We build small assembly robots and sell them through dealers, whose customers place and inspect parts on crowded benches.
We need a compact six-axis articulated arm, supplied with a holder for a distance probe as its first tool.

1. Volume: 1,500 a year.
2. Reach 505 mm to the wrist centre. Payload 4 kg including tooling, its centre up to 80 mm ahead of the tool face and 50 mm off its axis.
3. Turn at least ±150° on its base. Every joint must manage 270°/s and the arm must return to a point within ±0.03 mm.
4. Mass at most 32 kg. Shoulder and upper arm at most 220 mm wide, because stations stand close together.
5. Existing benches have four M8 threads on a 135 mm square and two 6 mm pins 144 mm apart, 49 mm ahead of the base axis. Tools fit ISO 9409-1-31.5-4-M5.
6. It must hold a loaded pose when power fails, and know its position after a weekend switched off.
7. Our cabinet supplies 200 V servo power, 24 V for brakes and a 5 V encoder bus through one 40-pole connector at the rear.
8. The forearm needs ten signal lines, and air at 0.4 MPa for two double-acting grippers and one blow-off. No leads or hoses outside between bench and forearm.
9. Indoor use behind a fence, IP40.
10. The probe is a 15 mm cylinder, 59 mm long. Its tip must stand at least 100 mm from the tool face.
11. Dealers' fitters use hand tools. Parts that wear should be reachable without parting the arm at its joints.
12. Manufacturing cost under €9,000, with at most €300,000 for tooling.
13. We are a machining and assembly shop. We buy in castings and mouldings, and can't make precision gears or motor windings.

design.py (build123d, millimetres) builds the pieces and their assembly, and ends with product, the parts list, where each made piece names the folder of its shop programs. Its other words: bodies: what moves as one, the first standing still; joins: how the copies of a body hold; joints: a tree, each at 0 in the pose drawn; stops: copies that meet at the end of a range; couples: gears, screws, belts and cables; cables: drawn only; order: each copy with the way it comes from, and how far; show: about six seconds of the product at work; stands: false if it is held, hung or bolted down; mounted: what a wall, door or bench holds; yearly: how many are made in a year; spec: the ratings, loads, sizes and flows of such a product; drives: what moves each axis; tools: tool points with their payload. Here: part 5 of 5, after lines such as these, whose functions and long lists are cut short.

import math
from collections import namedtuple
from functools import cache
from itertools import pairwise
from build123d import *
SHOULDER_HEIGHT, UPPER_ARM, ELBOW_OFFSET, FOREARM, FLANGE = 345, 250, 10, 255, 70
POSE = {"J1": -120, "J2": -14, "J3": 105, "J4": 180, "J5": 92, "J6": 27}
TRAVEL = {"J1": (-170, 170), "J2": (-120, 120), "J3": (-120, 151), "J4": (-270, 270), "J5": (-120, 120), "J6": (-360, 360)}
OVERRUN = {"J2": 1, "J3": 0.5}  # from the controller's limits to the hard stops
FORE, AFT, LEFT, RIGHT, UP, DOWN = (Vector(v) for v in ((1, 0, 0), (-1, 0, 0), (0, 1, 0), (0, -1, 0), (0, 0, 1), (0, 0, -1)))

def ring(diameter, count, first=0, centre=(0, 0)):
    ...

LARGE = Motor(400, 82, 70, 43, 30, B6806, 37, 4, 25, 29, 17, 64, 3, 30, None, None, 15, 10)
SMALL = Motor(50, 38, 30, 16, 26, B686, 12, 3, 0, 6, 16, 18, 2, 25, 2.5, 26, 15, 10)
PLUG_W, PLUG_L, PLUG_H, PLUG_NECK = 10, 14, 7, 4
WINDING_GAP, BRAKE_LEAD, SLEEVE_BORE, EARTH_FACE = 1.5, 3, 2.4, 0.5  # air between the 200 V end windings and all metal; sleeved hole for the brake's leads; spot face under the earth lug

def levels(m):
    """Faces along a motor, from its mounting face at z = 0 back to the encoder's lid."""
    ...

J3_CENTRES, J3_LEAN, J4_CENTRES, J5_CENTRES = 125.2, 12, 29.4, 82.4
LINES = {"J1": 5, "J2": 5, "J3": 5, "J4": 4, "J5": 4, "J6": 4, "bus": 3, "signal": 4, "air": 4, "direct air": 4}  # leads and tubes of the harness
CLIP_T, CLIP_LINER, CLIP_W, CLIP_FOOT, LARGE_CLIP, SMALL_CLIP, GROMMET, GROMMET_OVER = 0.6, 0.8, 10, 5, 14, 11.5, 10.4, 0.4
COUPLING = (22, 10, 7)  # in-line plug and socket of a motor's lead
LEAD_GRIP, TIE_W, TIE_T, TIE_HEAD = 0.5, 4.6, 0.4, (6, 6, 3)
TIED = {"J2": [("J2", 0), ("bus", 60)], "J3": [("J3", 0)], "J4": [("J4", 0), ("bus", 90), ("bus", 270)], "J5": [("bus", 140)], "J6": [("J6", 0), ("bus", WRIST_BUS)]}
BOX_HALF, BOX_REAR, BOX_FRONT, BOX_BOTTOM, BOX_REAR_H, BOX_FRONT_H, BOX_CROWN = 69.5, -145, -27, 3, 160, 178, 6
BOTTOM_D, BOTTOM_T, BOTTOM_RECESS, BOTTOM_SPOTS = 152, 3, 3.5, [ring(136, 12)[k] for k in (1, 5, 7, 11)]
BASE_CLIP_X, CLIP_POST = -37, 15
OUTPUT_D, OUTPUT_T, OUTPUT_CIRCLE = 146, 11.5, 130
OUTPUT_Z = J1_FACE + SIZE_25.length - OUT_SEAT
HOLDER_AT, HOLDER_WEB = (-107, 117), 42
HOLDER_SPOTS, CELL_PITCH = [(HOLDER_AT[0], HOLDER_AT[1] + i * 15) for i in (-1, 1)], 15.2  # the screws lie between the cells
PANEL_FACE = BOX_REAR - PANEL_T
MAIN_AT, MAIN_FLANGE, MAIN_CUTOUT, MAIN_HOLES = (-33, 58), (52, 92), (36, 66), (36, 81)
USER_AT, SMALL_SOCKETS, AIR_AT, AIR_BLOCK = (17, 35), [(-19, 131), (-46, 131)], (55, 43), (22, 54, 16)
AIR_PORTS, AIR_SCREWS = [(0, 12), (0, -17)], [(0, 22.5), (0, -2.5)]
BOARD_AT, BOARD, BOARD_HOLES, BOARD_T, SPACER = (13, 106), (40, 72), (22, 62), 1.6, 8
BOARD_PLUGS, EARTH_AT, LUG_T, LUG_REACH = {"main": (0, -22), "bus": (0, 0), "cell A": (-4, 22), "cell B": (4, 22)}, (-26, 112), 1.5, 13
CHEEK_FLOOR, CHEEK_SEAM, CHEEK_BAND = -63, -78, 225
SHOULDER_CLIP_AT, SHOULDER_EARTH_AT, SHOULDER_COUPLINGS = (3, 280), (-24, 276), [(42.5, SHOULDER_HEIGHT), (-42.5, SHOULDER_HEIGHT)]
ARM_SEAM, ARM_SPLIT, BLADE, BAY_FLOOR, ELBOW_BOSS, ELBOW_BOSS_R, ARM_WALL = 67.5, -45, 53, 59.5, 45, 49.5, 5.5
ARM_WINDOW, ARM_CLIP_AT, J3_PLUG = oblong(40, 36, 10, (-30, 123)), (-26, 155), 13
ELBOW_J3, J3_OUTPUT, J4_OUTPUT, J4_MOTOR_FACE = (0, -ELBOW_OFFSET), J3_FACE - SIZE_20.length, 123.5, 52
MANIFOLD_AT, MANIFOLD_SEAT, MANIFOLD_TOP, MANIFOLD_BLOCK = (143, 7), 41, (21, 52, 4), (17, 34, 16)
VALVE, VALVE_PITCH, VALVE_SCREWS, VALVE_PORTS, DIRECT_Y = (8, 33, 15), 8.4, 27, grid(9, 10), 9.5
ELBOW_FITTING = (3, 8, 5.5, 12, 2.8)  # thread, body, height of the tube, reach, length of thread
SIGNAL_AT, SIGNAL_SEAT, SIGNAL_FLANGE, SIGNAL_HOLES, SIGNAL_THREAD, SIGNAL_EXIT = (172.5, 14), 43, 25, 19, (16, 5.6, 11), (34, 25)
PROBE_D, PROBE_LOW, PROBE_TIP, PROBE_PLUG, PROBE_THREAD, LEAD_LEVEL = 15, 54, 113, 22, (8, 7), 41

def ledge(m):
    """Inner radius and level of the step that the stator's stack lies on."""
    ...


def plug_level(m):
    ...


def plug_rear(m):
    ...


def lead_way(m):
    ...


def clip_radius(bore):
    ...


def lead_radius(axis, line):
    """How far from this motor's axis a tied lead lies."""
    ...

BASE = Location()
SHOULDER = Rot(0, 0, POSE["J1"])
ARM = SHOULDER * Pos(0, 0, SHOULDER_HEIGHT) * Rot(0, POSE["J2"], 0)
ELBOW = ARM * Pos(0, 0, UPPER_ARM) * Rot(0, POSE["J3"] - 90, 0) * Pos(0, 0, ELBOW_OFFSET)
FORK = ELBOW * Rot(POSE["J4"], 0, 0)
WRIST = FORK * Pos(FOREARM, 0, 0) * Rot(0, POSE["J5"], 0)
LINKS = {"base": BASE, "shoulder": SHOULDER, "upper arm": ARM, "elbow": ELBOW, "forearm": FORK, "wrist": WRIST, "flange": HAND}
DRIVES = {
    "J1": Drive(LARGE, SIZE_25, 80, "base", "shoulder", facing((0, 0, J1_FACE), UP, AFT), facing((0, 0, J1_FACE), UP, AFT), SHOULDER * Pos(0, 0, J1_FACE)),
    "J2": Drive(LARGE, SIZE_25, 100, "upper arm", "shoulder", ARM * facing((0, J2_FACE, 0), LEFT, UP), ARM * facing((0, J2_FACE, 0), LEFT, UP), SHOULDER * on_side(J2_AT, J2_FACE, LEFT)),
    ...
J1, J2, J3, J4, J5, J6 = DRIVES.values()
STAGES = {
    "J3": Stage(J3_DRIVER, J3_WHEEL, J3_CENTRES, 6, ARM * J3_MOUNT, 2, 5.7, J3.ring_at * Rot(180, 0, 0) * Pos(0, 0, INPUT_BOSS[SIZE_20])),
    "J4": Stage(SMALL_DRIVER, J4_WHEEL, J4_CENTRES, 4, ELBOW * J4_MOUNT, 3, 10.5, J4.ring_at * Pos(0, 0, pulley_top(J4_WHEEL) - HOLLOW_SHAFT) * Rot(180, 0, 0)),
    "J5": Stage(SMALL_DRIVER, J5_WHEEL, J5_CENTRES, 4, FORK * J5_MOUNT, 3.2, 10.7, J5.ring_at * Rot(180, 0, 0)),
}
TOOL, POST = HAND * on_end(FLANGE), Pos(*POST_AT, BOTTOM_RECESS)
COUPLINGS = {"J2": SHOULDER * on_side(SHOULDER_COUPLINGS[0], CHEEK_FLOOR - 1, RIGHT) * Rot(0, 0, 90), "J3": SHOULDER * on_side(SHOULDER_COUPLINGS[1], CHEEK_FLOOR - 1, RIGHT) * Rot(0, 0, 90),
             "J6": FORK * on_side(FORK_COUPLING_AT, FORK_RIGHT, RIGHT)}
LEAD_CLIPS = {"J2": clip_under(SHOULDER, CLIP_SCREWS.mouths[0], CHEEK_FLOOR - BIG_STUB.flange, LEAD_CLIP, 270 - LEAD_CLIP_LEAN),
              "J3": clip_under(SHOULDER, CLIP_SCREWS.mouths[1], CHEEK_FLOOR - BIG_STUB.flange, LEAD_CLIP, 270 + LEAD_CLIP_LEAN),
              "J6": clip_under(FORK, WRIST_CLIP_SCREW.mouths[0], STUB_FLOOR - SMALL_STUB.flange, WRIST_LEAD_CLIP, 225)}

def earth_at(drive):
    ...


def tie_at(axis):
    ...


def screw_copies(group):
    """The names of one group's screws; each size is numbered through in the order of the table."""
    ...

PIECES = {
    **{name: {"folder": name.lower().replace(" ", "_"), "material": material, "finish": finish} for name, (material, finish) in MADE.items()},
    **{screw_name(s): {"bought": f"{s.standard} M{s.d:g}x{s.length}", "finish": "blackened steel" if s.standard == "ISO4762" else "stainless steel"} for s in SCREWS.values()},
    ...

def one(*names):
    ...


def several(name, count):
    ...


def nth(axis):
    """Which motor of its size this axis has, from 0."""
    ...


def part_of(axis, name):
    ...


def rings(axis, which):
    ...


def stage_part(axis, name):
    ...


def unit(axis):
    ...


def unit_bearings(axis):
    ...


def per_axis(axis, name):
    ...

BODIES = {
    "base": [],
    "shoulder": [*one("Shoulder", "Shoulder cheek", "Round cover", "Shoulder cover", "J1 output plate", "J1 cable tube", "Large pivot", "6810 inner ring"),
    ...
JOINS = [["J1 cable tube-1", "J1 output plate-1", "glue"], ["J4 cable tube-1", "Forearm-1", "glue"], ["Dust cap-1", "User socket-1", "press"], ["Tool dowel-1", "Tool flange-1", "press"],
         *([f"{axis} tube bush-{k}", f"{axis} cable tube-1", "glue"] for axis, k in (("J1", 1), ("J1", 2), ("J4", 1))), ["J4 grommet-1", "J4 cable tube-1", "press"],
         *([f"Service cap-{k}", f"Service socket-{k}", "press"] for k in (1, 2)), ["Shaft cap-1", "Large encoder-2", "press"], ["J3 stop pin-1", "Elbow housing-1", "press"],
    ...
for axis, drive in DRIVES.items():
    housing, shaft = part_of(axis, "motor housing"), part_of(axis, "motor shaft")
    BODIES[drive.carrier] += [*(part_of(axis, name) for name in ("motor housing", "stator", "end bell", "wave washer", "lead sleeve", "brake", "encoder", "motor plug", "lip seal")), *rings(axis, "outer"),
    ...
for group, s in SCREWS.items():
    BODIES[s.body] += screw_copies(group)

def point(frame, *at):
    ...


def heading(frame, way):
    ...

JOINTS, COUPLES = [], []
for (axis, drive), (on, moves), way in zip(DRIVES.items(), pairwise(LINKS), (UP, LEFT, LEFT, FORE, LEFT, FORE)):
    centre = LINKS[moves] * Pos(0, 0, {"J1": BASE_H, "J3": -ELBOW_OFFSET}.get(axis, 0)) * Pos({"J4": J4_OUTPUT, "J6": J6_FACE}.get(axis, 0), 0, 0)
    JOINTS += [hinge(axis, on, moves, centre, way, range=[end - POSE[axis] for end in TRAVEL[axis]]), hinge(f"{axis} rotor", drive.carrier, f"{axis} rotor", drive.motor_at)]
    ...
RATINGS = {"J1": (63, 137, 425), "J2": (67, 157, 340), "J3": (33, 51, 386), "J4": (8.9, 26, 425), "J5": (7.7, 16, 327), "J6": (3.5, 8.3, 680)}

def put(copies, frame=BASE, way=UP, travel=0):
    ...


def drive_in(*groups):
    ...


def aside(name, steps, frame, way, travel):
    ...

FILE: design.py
def motor_steps(axis):
    at, part = DRIVES[axis].motor_at, lambda *names: [part_of(axis, name) for name in names]
    front, rear = zip(rings(axis, "inner"), rings(axis, "outer"))
    steps = [put(part("motor housing")), *aside(f"{axis} shaft", [put(part("motor shaft")), put(front, at, UP, 40)], at, DOWN, 90),
             put(part("stator", "rotor"), at, DOWN, 95), put(rear, at, DOWN, 45),
             *aside(f"{axis} bell", [put(part("end bell")), put(part("wave washer"), at, UP, 15)], at, DOWN, 45), put(part("lead sleeve"), at, DOWN, 15),
             put(part("brake", "brake disc"), at, DOWN, 35), *drive_in(f"{axis} ties"), put(part("encoder", "encoder disc"), at, DOWN, 20), *drive_in(f"{axis} encoder"),
             put(part("lip seal"), at, UP, 25), put(part("motor plug"), at, FORE, 15), put(per_axis(axis, "Motor earth lug"), at, FORE, 15), *drive_in(f"{axis} earth")]
    if axis in STAGES:
        return [*steps, put(stage_part(axis, "motor plate"), at, UP, 25), *drive_in(f"{axis} face"), put(stage_part(axis, "motor pulley"), at, UP, 25), *drive_in(f"{axis} driver")]
    return steps


def fix_output(axis):
    """The link sits on its pilot; the pin goes in through it, wet with retaining compound, and then the screws."""
    return [put(per_axis(axis, "Output pin"), DRIVES[axis].output_at, UP, 14), *drive_in(f"{axis} output")]


def large_drive(axis, *more):
    """The wave generator is bonded on the motor's shaft, and once cured is eased into the greased flexspline."""
    at = DRIVES[axis].motor_at
    steps = [*motor_steps(axis), *more, put(unit(axis)[2], at, UP, 25), put(f"O-ring-{nth(axis) + 1}", at, UP, 25), put(unit(axis)[:2], at, UP, 25)]
    return [*aside(f"{axis} drive", steps, at, UP, 130), *drive_in(f"{axis} ring")]


def belted_reducer(axis):
    at = DRIVES[axis].ring_at
    return [put(unit(axis) + unit_bearings(axis), at, UP if axis == "J3" else DOWN, 40), *drive_in(f"{axis} ring"), put(f"{axis} input pulley-1", at, DOWN, 20), *drive_in(f"{axis} wheel")]


def wind(axis):
    return {"put": [f"{axis} belt-1"], "in_place": "wound"}


def tie_down(axis):
    return {"put": [f"{axis} lead tie-1"], "in_place": "tied"}


def cover(name, frame, way, group, travel=25):
    return [put(f"{name}-1", frame, way, travel), *drive_in(group)]


def bearing(name, k=1):
    return [f"{name} inner ring-{k}", f"{name} outer ring-{k}"]


# The J2, J3 and J6 motors and the J2 and J6 encoders are plugged to their leads on the bench; the motors' leads end in couplings under the shoulder cover and the right forearm cover
# The J6 lead leaves its plug rearward along the motor, and goes into the wrist ahead of it with the bus; their ends are drawn out through the J5 pivot as the drive slides home
# The trunk is threaded through tubes and pivots with bare crimped contacts once the links stand; these are clicked into their plugs before panel, clips, the J4 and J5 ties and the covers go on
# The J4 belt hangs on its input pulley as the motor comes in; a spring balance draws the motor down through the belly opening while its plate is screwed tight from the rear
ORDER = [
    put("Base-1"), *large_drive("J1"),
    *aside("J1 output", [put("J1 output plate-1"), put("J1 cable tube-1", BASE, UP, 130), put("J1 tube bush-2", BASE, UP, 10)], BASE, UP, 130),
    *fix_output("J1"), *drive_in("stop bolt"), put("J1 tube bush-1", BASE, DOWN, 10),
    put("Shoulder-1", BASE, UP, 30), *drive_in("shoulder"), put(several("Dowel", 2), SHOULDER, RIGHT, 15),
    *aside("upper arm set", [
        put("Upper arm-1"), put(["Dowel-3", "Dowel-4"], ARM, RIGHT, 15), *large_drive("J2", put("Shaft cap-1", J2.motor_at, DOWN, 10)), *belted_reducer("J3"),
        *aside("J3 motor", [*motor_steps("J3"), *drive_in("J3 driver lock")], ARM, LEFT, 120), wind("J3"), *drive_in("J3 plate"), tie_down("J2"), tie_down("J3"),
        *aside("elbow set", [put("Elbow housing-1"), put("J3 stop pin-1", ELBOW, RIGHT, 15)], ARM, RIGHT, 110), *fix_output("J3"), put(bearing("6810", 2), ARM, RIGHT, 20),
        *aside("J4 reducer", [put(unit("J4") + unit_bearings("J4")), put("J4 input pulley-1", ELBOW, AFT, 25), *drive_in("J4 wheel", "J4 wheel lock")], ELBOW, FORE, 70), *drive_in("J4 ring"),
        {"group": "J4 motor", "steps": motor_steps("J4")},
        {"put": ["@J4 motor"], "path": [heading(ELBOW, AFT * 9), heading(ELBOW, UP * (J4_CENTRES - 3)), heading(ELBOW, AFT * 120)]}, wind("J4"), *drive_in("J4 plate"),
        put("Arm cheek-1", ARM, RIGHT, 25), *drive_in("arm cheek"), put(bearing("6810"), ARM, RIGHT, 20), put("Large pivot-2", ARM, RIGHT, 35), *drive_in("J3 pivot"),
    ], ARM, RIGHT, 190), *fix_output("J2"),
    put("Shoulder cheek-1", SHOULDER, RIGHT, 25), *drive_in("shoulder cheek"), put("Large pivot-1", SHOULDER, RIGHT, 35), *drive_in("J2 pivot"),
    *aside("fork", [put("Forearm-1"), put("J4 cable tube-1", FORK, AFT, 15)], FORK, FORE, 75), *fix_output("J4"),
    put("J4 tube bush-1", FORK, AFT, 6), put("J4 grommet-1", FORK, FORE, 12), *cover("Throat plate", FORK, FORE, "throat plate", 110),
    put("Wrist body-1", FORK, FORE, 100), *belted_reducer("J5"), *fix_output("J5"), put(bearing("6807"), FORK, RIGHT, 25), put("Small pivot-1", FORK, RIGHT, 25), *drive_in("J5 pivot"),
    *aside("J5 motor", motor_steps("J5"), FORK, LEFT, 90), wind("J5"), *drive_in("J5 plate"),
    *aside("J6 drive", [*motor_steps("J6"), tie_down("J6"), put("J6 housing-1", WRIST, FORE, 25), *drive_in("J6 face"),
                        put(unit("J6"), WRIST, FORE, 25), *drive_in("J6 ring", "J6 hub")], WRIST, FORE, 90),
    *drive_in("J6 housing"), *aside("flange set", [put("Tool flange-1"), put("Tool dowel-1", TOOL, UP, 15), put("Flange O-ring-1", WRIST, AFT, 10)], WRIST, FORE, 25), *fix_output("J6"),
    *aside("valve block", [put("Valve manifold-1"), put(several("Solenoid valve", 2), FORK, DOWN, 15), *drive_in("valves", "outlet plugs")], FORK, UP, 45), *drive_in("manifold"),
    put("Air inlet-1", FORK, RIGHT, 50), {"put": ["Air elbow-1"], "path": [heading(FORK, FORE * 4), heading(FORK, RIGHT * 75)]},
    put("Signal socket-1", FORK, UP, 25), put(screw_copies("signal socket"), FORK, UP, 30),
    *aside("panel set", [
        put("Connector panel-1"), *cover("Main socket", BASE, AFT, "main socket"), put(["User socket-1", *several("Service socket", 2)], BASE, AFT, 20), put(["Dust cap-1", *several("Service cap", 2)], BASE, AFT, 20),
        *cover("Air block", BASE, AFT, "air block"), put(several("Air union", 2), BASE, AFT, 30), put(several("Spacer", 4), BASE, FORE, 10), *cover("Junction board", BASE, FORE, "board"),
        *cover("Earth lug", BASE, FORE, "earth"),
    ], BASE, AFT, 40), *drive_in("panel"),
    *cover("Cell holder", BASE, LEFT, "cell holder", 40), put(several("Cell", 2), BASE, LEFT, 40), *cover("Battery plate", BASE, LEFT, "battery plate"),
    *aside("floor set", [put("Bottom plate-1"), *cover("Clip post", BASE, UP, "clip post"), *cover("Large harness clip", BASE, UP, "base clip")], BASE, DOWN, 45), *drive_in("bottom plate"),
    put(["Large harness clip-2", "Earth lug-2"], SHOULDER, RIGHT, 25), *drive_in("shoulder clip", "shoulder earth"), *cover("Small harness clip", ARM, RIGHT, "arm clip"),
    put(several("Lead coupling", 2), SHOULDER, RIGHT, 25), put("Lead coupling-3", FORK, RIGHT, 15),
    put(several("Lead clip", 2), SHOULDER, RIGHT, 25), *drive_in("lead clips"), *cover("Wrist lead clip", FORK, RIGHT, "wrist lead clip"), tie_down("J4"), tie_down("J5"),
    {"put": ["Elbow belly cover-1"], "path": [heading(ELBOW, DOWN * 10), heading(ELBOW, FORE * 30)]},
    {"put": screw_copies("belly cover"), "path": [heading(ELBOW, DOWN * 23), heading(ELBOW, AFT * 130)]},
    *cover("Round cover", SHOULDER, LEFT, "round cover"), *cover("Shoulder cover", SHOULDER, RIGHT, "shoulder cover"), *cover("Belt cover", ARM, LEFT, "belt cover"),
    *cover("Harness cover", ARM, RIGHT, "harness cover"), *cover("Elbow rear cover", ELBOW, AFT, "rear cover"),
    *cover("Left forearm cover", FORK, LEFT, "left forearm cover"), *cover("Right forearm cover", FORK, RIGHT, "right forearm cover"), *cover("Wrist cap", WRIST, AFT, "wrist cap"),
    *cover("Tool frame", TOOL, UP, "tool frame"),
    put("Probe-1", TOOL, UP, 50), *drive_in("probe"), put("Probe plug-1", TOOL, DOWN, 10), put("Angled plug-1", FORK, UP, 15),
]


def move(seconds, *angles):
    return {"move": {axis: angle - POSE[axis] for axis, angle in zip(POSE, angles)}, "seconds": seconds}


# ---------------------------------------------------------------- harness
# Clips grip it in base, shoulder and upper arm, and a grommet in the forearm, each where it is dry; between them it lies loose and greased, with a slack loop in the elbow for J4
# The J2, J3 and J6 leads flex only from clip to tie, over 335 or more, which keeps their twist under 360 degrees a metre; couplings and plugs lie outside that length
# The J4 lead and the encoder bus likewise cross each joint in a slack loop that is gripped at both ends, by a clip, the grommet or a motor's tie
# Motor leads have six ETFE cores rated 600 V, of 0.5 mm2 at J1 to J3 and 0.25 mm2 beyond
LOOSE = (15, 12, 11.6)  # across the trunk as it lies between its clips: to the shoulder, to the elbow and in the J4 tube


def on(link, *points):
    return [(link, (LINKS[link] * Pos(*p)).position) for p in points]


def bundle(diameter, first, *names):
    """Where these lines lie, side by side round the inside of a circle."""
    shares = [math.asin(LINES[name] / (diameter - LINES[name])) for name in names]
    return {name: ring(diameter - LINES[name], 1, first + 360 * (sum(shares[:k]) + (shares[k] - shares[0]) / 2) / sum(shares))[0] for k, name in enumerate(names)}


def swung(v, before, after):
    """The vector v, carried round a bend."""
    return v - (before + after) * (v.dot(after) / (1 + before.dot(after)))


EIGHT = bundle(LOOSE[0], 0, "J2", "signal", "air", "bus", "J3", "J6", "J5", "J4")  # EIGHT and SIX lie round the direct air tube
SIX = bundle(LOOSE[1], 30, "signal", "air", "bus", "J6", "J5", "J4")
LAST = bundle(LOOSE[2], 85, "signal", "air", "bus", "J6", "J5", "direct air")
BASE_RUN = BOTTOM_RECESS + CLIP_POST + clip_radius(LARGE_CLIP)
SHOULDER_RUN, ARM_RUN, HUB_RUN = CHEEK_FLOOR - 1 - clip_radius(LARGE_CLIP), 1 - BAY_FLOOR - clip_radius(SMALL_CLIP), -38.3
# The corners of the trunk, and how its cables lie there: up the J1 tube, through the right cheeks and pivots, round the loop, and along the J4 tube
TRUNK = {name: (*on(link, at)[0], layout) for name, link, at, layout in (
    ("socket", "base", (PANEL_FACE + 16, MAIN_AT[0], 42), EIGHT), ("box", "base", (-112, MAIN_AT[0], 42), EIGHT), ("drum", "base", (-60, 0, BASE_RUN), EIGHT), ("under J1", "base", (0, 0, BASE_RUN), EIGHT),
    ("J1 top", "shoulder", (0, 0, OUTPUT_Z + OUTPUT_T + 10), EIGHT), ("over J1", "shoulder", (0, 0, 239), EIGHT), ("cheek", "shoulder", (SHOULDER_CLIP_AT[0], SHOULDER_RUN, 239), EIGHT),
    ("first clip", "shoulder", (SHOULDER_CLIP_AT[0], SHOULDER_RUN, SHOULDER_CLIP_AT[1] + 14), EIGHT), ("outside J2", "shoulder", (0, SHOULDER_RUN - 9, SHOULDER_HEIGHT), SIX),
    ("inside J2", "upper arm", (0, HUB_RUN, 0), SIX), ("window", "upper arm", (ARM_CLIP_AT[0], HUB_RUN, 108), SIX),
    ("blade", "upper arm", (ARM_CLIP_AT[0], ARM_RUN, 137), SIX), ("past clip", "upper arm", (ARM_CLIP_AT[0], ARM_RUN, 204), SIX),
    ("outside J3", "upper arm", (0, ARM_RUN, UPPER_ARM), SIX), ("inside J3", "elbow", (0, -24, -ELBOW_OFFSET), SIX),
    ("loop", "elbow", (-40, -19, 10), SIX), ("loop's end", "elbow", (-40, 22, 14), SIX), ("before J4", "elbow", (22, 0, 0), LAST),
    ("J4 end", "forearm", (J4_OUTPUT + 2, 0, 0), LAST), ("fork", "forearm", (J4_OUTPUT + 19, 0, 0), LAST))}


def trunk(cable, first, last):
    """One cable's corners along the trunk."""
    centres = [at for _, at, _ in TRUNK.values()]
    ways = [(b - a).normalized() for a, b in pairwise(centres)]
    u, corners = Vector(0, math.sin(math.radians(POSE["J1"])), -math.cos(math.radians(POSE["J1"]))), []
    for (link, at, layout), before, after in zip(TRUNK.values(), [ways[0], *ways], [*ways, ways[-1]]):
        a, b = layout.get(cable, (0, 0))
        off = u * a + before.cross(u) * b
        corners.append((link, at + off - before * (off.dot(after) / (1 + before.dot(after)))))
        u = swung(u, before, after)
    return corners[list(TRUNK).index(first):list(TRUNK).index(last) + 1]


def cable(d, finish, *runs, hanging=False):
    """A cable through these corners, each rounded to a little over three diameters; a hanging one bends all the way."""
    corners = [corner for run in runs for corner in run]
    ways = [(b - a).normalized() for (_, a), (_, b) in pairwise(corners)]
    through = [(*corners[0], ways[0])]
    for (_, last), (link, at), (_, following), before, after in zip(corners, corners[1:], corners[2:], ways, ways[1:]):
        half = math.radians(before.get_angle(after)) / 2
        reach = 0.48 * min((at - last).length, (following - at).length) if hanging else max(3.15 * d * math.tan(half), 2)
        middle = [(link, at + (after - before).normalized() * reach * math.tan(half / 2), (before + after).normalized())] if half > 0.3 else []
        through += [(link, at - before * reach, before), *middle, (link, at + after * reach, after)]
    through.append((*corners[-1], ways[-1]))
    return {"d": d, "finish": finish, "through": [[link, [round(c, 2) for c in at], [round(c, 3) for c in way]] for link, at, way in through]}


def at_coupling(axis, *reaches):
    """Corners on a coupling's centre line, so far from its middle."""
    return [("forearm" if axis == "J6" else "shoulder", (COUPLINGS[axis] * Pos(reach, 0, COUPLING[2] / 2)).position) for reach in reaches]

def at_clip(axis, *reaches):
    """Corners on the line through a lead's clip, so far from its middle."""
    return [("forearm" if axis == "J6" else "shoulder", (LEAD_CLIPS[axis] * Pos(0, reach, clip_radius(LINES[axis] - LEAD_GRIP))).position) for reach in reaches]


def at_tie(axis, reach):
    """From so far behind a motor's plug, along the motor and under its tie, into the plug."""
    drive = DRIVES[axis]
    return [(drive.carrier, (drive.motor_at * Pos(lead_radius(axis, axis), 0, plug_rear(drive.motor) - behind)).position) for behind in (reach, 0)]


def under_tie(axis, k, *reaches):
    """Corners along a motor, on the line of the k-th lead under its tie, so far ahead of the tie."""
    line, angle = TIED[axis][k]
    return [(DRIVES[axis].carrier, (tie_at(axis) * Rot(0, 0, angle) * Pos(lead_radius(axis, line), 0, reach)).position) for reach in reaches]


def tail(axis, hand, *over):
    """From a coupling under the shoulder cover through its clip, over the other lead or under it, and in a slack loop on the far side to the J2 pivot."""
    loop = (-hand * 35, -86, 388), (-hand * 45, -88, SHOULDER_HEIGHT), (-hand * 9, -88, SHOULDER_HEIGHT)
    return [*at_coupling(axis, COUPLING[0] / 2), *at_clip(axis, hand * 19, -hand * 10), *on("shoulder", *over, *loop)]


def motor_leads(drive):
    """From a motor's plug: the three phases in a sleeve to the winding, two leads through the end bell to the brake, and earth to the lug on the housing."""
    m, z, way = drive.motor, levels(drive.motor), lead_way(drive.motor)
    neck, level, barrel = m.stator_d / 2 + 0.5, plug_level(m), (earth_at(drive) * Pos(LUG_REACH, 0, 2.4)).position
    at = lambda *points: [(drive.carrier, (drive.motor_at * Pos(*p)).position) for p in points]
    return [cable(2, POWER, at((neck, 0, level + 0.4), (ledge(m)[0] - WINDING_GAP, 0, level + 0.4))),
            *(cable(1, BRAKE, at((neck, y, level - 0.5), (way, y, z.spigot + 0.6), (way, y, z.bell))) for y in (-0.55, 0.55)),
            cable(1.5, EARTH, at((m.d / 2 + 1.9, 0, level + 4)), [(drive.carrier, barrel)])]


def from_board(plug, rise):
    return on("base", *((BOX_REAR + SPACER + BOARD_T + x, BOARD_AT[0] + BOARD_PLUGS[plug][0], BOARD_AT[1] + BOARD_PLUGS[plug][1]) for x in (0, rise)))


POWER, BRAKE, BUS, SIGNALS, EARTH, TUBE = "#e07818 rubber", "#d8c020 rubber", "#2f8f4f rubber", "#8a8d90 rubber", "#b8c422 rubber", "#3a78d8 rubber"
INSERT, J5_MOTOR_X, LEAD_Z = PANEL_FACE + 16, FOREARM - J5_CENTRES, SIGNAL_SEAT + SIGNAL_EXIT[1]
# Rails; the controller in its own cabinet holds their fuses, and feeds the first three through the main socket:
#   200 V three-phase from one servo amplifier an axis: J1 and J2 2.8 A (8.5 peak), J3 1.5 A (4.5), J4 to J6 0.6 A (1.8); each in that motor's cable
#   24 V 2 A for the brakes, one output each, two cores in the same cables and on through the end bells; the stop circuit opens both rails, and springs close the brakes
#   5 V 1 A and the serial bus for the encoders: socket, junction board with its own fuse, then from encoder to encoder, J1 to J6
#   3.6 V from two cells to the encoders' turn counters, which warn below 3.1 V: each has its own Schottky diode on the board, and both a fuse and a resistor
#   24 V 1 A through the user socket: ten lines to the signal socket and the probe, and four outputs with their common to the valves
#   The two service sockets hang on the main socket: brake release and encoder set-up
#   Protective earth to the lug on the panel; a core to the lug on each motor's housing, whose screws bond its link (0.09 ohm to J6); from the J3 coupling to the lug in the shoulder
# Air at 4 bar: the upper union feeds both valves, the lower one the fifth outlet; the outlets are blanked until a gripper is fitted
CABLES = [
    cable(LINES["J1"], POWER, on("base", (INSERT, MAIN_AT[0], 76), (-112, MAIN_AT[0], 76), (-70, 0, 104), (-LARGE.d / 2 - PLUG_H, 0, 104))),
    *(cable(LINES[axis], POWER, trunk(axis, "socket", "first clip"), at_coupling(axis, -21, -COUPLING[0] / 2)) for axis in ("J2", "J3")),
    cable(LINES["J2"], POWER, tail("J2", 1, (-10, -86, 385)), on("upper arm", (-10, HUB_RUN, 0), (-21, HUB_RUN, 48), (-41, -26, 97), (-2, -26, 97)), at_tie("J2", 22)),
    cable(LINES["J3"], POWER, tail("J3", -1, (8, -70.5, 384)), on("upper arm", (9, HUB_RUN, 0), (-5, HUB_RUN - 2, 72), (-5, HUB_RUN - 2, 152)), at_tie("J3", 10)),
    cable(LINES["J4"], POWER, trunk("J4", "socket", "outside J3"), on("elbow", (8, -17, -8), (42, -18, -8), (42, -27, -53), (-22, -26, -53)), at_tie("J4", 32)),
    cable(LINES["J5"], POWER, trunk("J5", "socket", "J4 end"), on("forearm", (J5_MOTOR_X - SMALL.d / 2 - PLUG_H, 1, 0))),
    cable(LINES["J6"], POWER, trunk("J6", "socket", "fork"), on("forearm", (143, -39.5, -10)), at_coupling("J6", -20, -COUPLING[0] / 2)),
    cable(LINES["J6"], POWER, at_coupling("J6", COUPLING[0] / 2), at_clip("J6", -10.5, 21),
          on("forearm", (285, -39.5, 0), (258, -39.5, 27.5), (160, -40.5, 27.5), (160, -46, -1), (198, -46, -1), (218, -40.5, -1)),
          on("wrist", (5, -40.5, -9), (9.5, -23, 1), (-7, -17, 14), (-22, -17, 20.5), (-33, -0.5, 23)), at_tie("J6", 9)),
    *(lead for drive in DRIVES.values() for lead in motor_leads(drive)),
    cable(3, BUS, on("base", (INSERT, -22, 84), (-120, -22, 84)), from_board("main", 15.4)[::-1]),
    cable(3, BUS, from_board("bus", 25), on("base", (-60, 22, 52), (24, 22, 52), (24, 3, 66))),
    cable(3, BUS, on("base", (26, -2, 66), (26, -2, 44), (-10, 30, 30), (-82, 27, 18), (-67, 8, 16)), trunk("bus", "drum", "outside J2"),
          on("upper arm", (-14, -36, -5), (44, -42, -35), (55, 19, -6)), under_tie("J2", 1, 26, -37), on("upper arm", (5, -33.5, -22))),
    cable(3, BUS, on("upper arm", (-5, -33.5, -25), (-22, -33.5, -22), (-26, -33.5, 30), (-43, -37.5, 104), (-31.5, -34.5, 120.5))),
    cable(3, BUS, on("upper arm", (-30, -36.5, 126), (-34, -54, 131)), trunk("bus", "blade", "outside J3"),
          on("elbow", (-14, -23, -18), (14, -30, -16), (14, -29, 14), (36, -29, 14)), under_tie("J4", 2, 29, -36), on("elbow", (-29.5, -2, -22), (-19, -2, -22))),
    cable(3, BUS, on("elbow", (-19, 2, -22), (-29.5, 2, -22)), under_tie("J4", 1, -36, 34), on("elbow", (42, 28, 25), (38, -28, 25), (-53, -24, 14)),
          trunk("bus", "loop's end", "fork"), on("forearm", (139, -39, -4), (J5_MOTOR_X - 0.5, -39, 0))),
    cable(3, BUS, on("forearm", (178, -39, 5), (174, -40.5, 27), (181, 12, 36)), under_tie("J5", 0, 26, -31.5),
          on("forearm", (167.5, -43.5, 34), (160.5, -41, -2.5), (199, -46.5, 7), (220, -40.5, 12), (265, -41.5, 8)), on("wrist", (11, -17, -11.5)), under_tie("J6", 1, 3.5, -5),
          on("wrist", (-46.5, -20, -11.5), (-38, -6, -2))),
    *(cable(3, SIGNALS, on("base", (BOX_REAR + 5, *at), (-116, *at), (-116, y, 87), (INSERT, y, 87))) for at, y in zip(SMALL_SOCKETS, (-29, -37))),
    *(cable(2, "#c0281e rubber", from_board(plug, 8), on("base", (-131, 49, z), (HOLDER_AT[0] - CELL_PITCH - 1.3, 50, z))) for plug, z in (("cell A", 140), ("cell B", 126))),
    cable(2.5, EARTH, on("base", (INSERT, -46, 86), (-124, -46, 86), (-124, -52, EARTH_AT[1]), (-143, -52, EARTH_AT[1]), (-143, EARTH_AT[0] - 13, EARTH_AT[1]))),
    cable(2.5, EARTH, on("shoulder", *((SHOULDER_EARTH_AT[0], CHEEK_FLOOR - 2.8, SHOULDER_EARTH_AT[1] + z) for z in (13, 18)), (-46, -66, 325), (-46, -66, SHOULDER_HEIGHT - COUPLING[0] / 2))),
    cable(4, SIGNALS, on("base", (BOX_REAR + 5, *USER_AT), (-122, *USER_AT), (-98, 6, 16)), trunk("signal", "drum", "fork"), on("forearm", (144.5, -27, 4), (164, -27, 27), (SIGNAL_AT[0], -4, 23), (SIGNAL_AT[0], 13, SIGNAL_SEAT - 9))),
    *(cable(2, SIGNALS, on("forearm", (x, y, SIGNAL_SEAT - 9), (x, y, 22), (MANIFOLD_AT[0] + 8.2, y, 22))) for x, y in ((167, 17), (170, 20))),
    cable(2, SIGNALS, on("forearm", (167, 11, SIGNAL_SEAT - 9), (167, 11, 27), (156, -17, 20), (139, -17, 18), (139, MANIFOLD_AT[1] - VALVE[1] / 2, 18))),
    cable(2, SIGNALS, on("forearm", (166, 14, SIGNAL_SEAT - 9), (164, 12, 25), (155.5, -3, 21.5), (152, -20, 13), (139, -17, 13), (139, MANIFOLD_AT[1] - VALVE[1] / 2, 13))),
    cable(4, TUBE, on("base", *((x, AIR_AT[0], AIR_AT[1] + AIR_PORTS[0][1]) for x in (BOX_REAR, -120)), (-92, 20, 24)), trunk("air", "drum", "fork"), on("forearm", (138.5, -37, 2), (143, -37, 29.5), (143, -13, 29.5))),
    cable(4, TUBE, on("base", *((x, AIR_AT[0], AIR_AT[1] + AIR_PORTS[1][1]) for x in (BOX_REAR, -124)), (-104, -4, 36)), trunk("direct air", "drum", "fork"),
          on("forearm", (147, -37, 2), (157, -37, 29.5), (157, MANIFOLD_AT[1] + DIRECT_Y - ELBOW_FITTING[3] + 7, 29.5))),
    # The probe's lead hangs outside, round the wrist
    cable(4, "black rubber", on("forearm", (SIGNAL_AT[0] + SIGNAL_EXIT[0], SIGNAL_AT[1], LEAD_Z), (224, 13, LEAD_Z - 2), (283, 9, 47)),
          on("wrist", (5, 2, 59), (75, -10, 61)), on("flange", (FLANGE + LEAD_LEVEL - 8, 0, 44), (FLANGE + LEAD_LEVEL, 0, 9)), hanging=True),
]
product = {
    "name": "Six-axis industrial robot arm, 505 reach, 4 kg",
    "yearly": 1500,
    "pieces": PIECES,
    "bodies": BODIES,
    "joins": JOINS,
    "joints": JOINTS,
    "couples": COUPLES,
    "stops": [{"joint": axis, "at": end + sign * OVERRUN[axis] - POSE[axis], "between": one(*pair)}
              for axis, pair in (("J2", ("Arm cheek", "Shoulder cheek")), ("J3", ("J3 stop pin", "Arm cheek"))) for end, sign in zip(TRAVEL[axis], (-1, 1))],
    "drives": [{"joint": axis, "by": [part_of(axis, "stator"), part_of(axis, "rotor")], "rated": rated, "peak": peak, "speed": speed, "brake": True} for axis, (rated, peak, speed) in RATINGS.items()],
    # The load may put 6.66 N m and 0.2 kg m2 on J4 and J5, and 3.13 N m and 0.05 kg m2 on J6; the controller slows the arm to suit the load that it is told of
    "tools": [{"on": "Tool flange-1", "at": point(TOOL, 0, 0, 0), "payload_kg": 4}],
    "cables": CABLES,
    "order": ORDER,
    "show": [move(1.6, -60, 20, 95, 0, 65, 0), move(0.7, -60, 42, 96, 0, 42, 0), move(0.6, -60, 20, 95, 0, 65, 0), move(1.2, 60, 20, 95, 0, 65, 45),
             move(0.7, 60, 48, 78, 0, 54, 45), move(1.7, *POSE.values())],
    "stands": False,
    "mounted": ["Base-1"],
    # 27 kg, and the probe with its frame; it is bolted down, and works behind a fence
    "spec": {"grams": 27400, "volts": 200, "ip": 40, "mates": [["Tool flange-1", "PCD 31.5"], ["Base-1", "holes 135"]]},
}
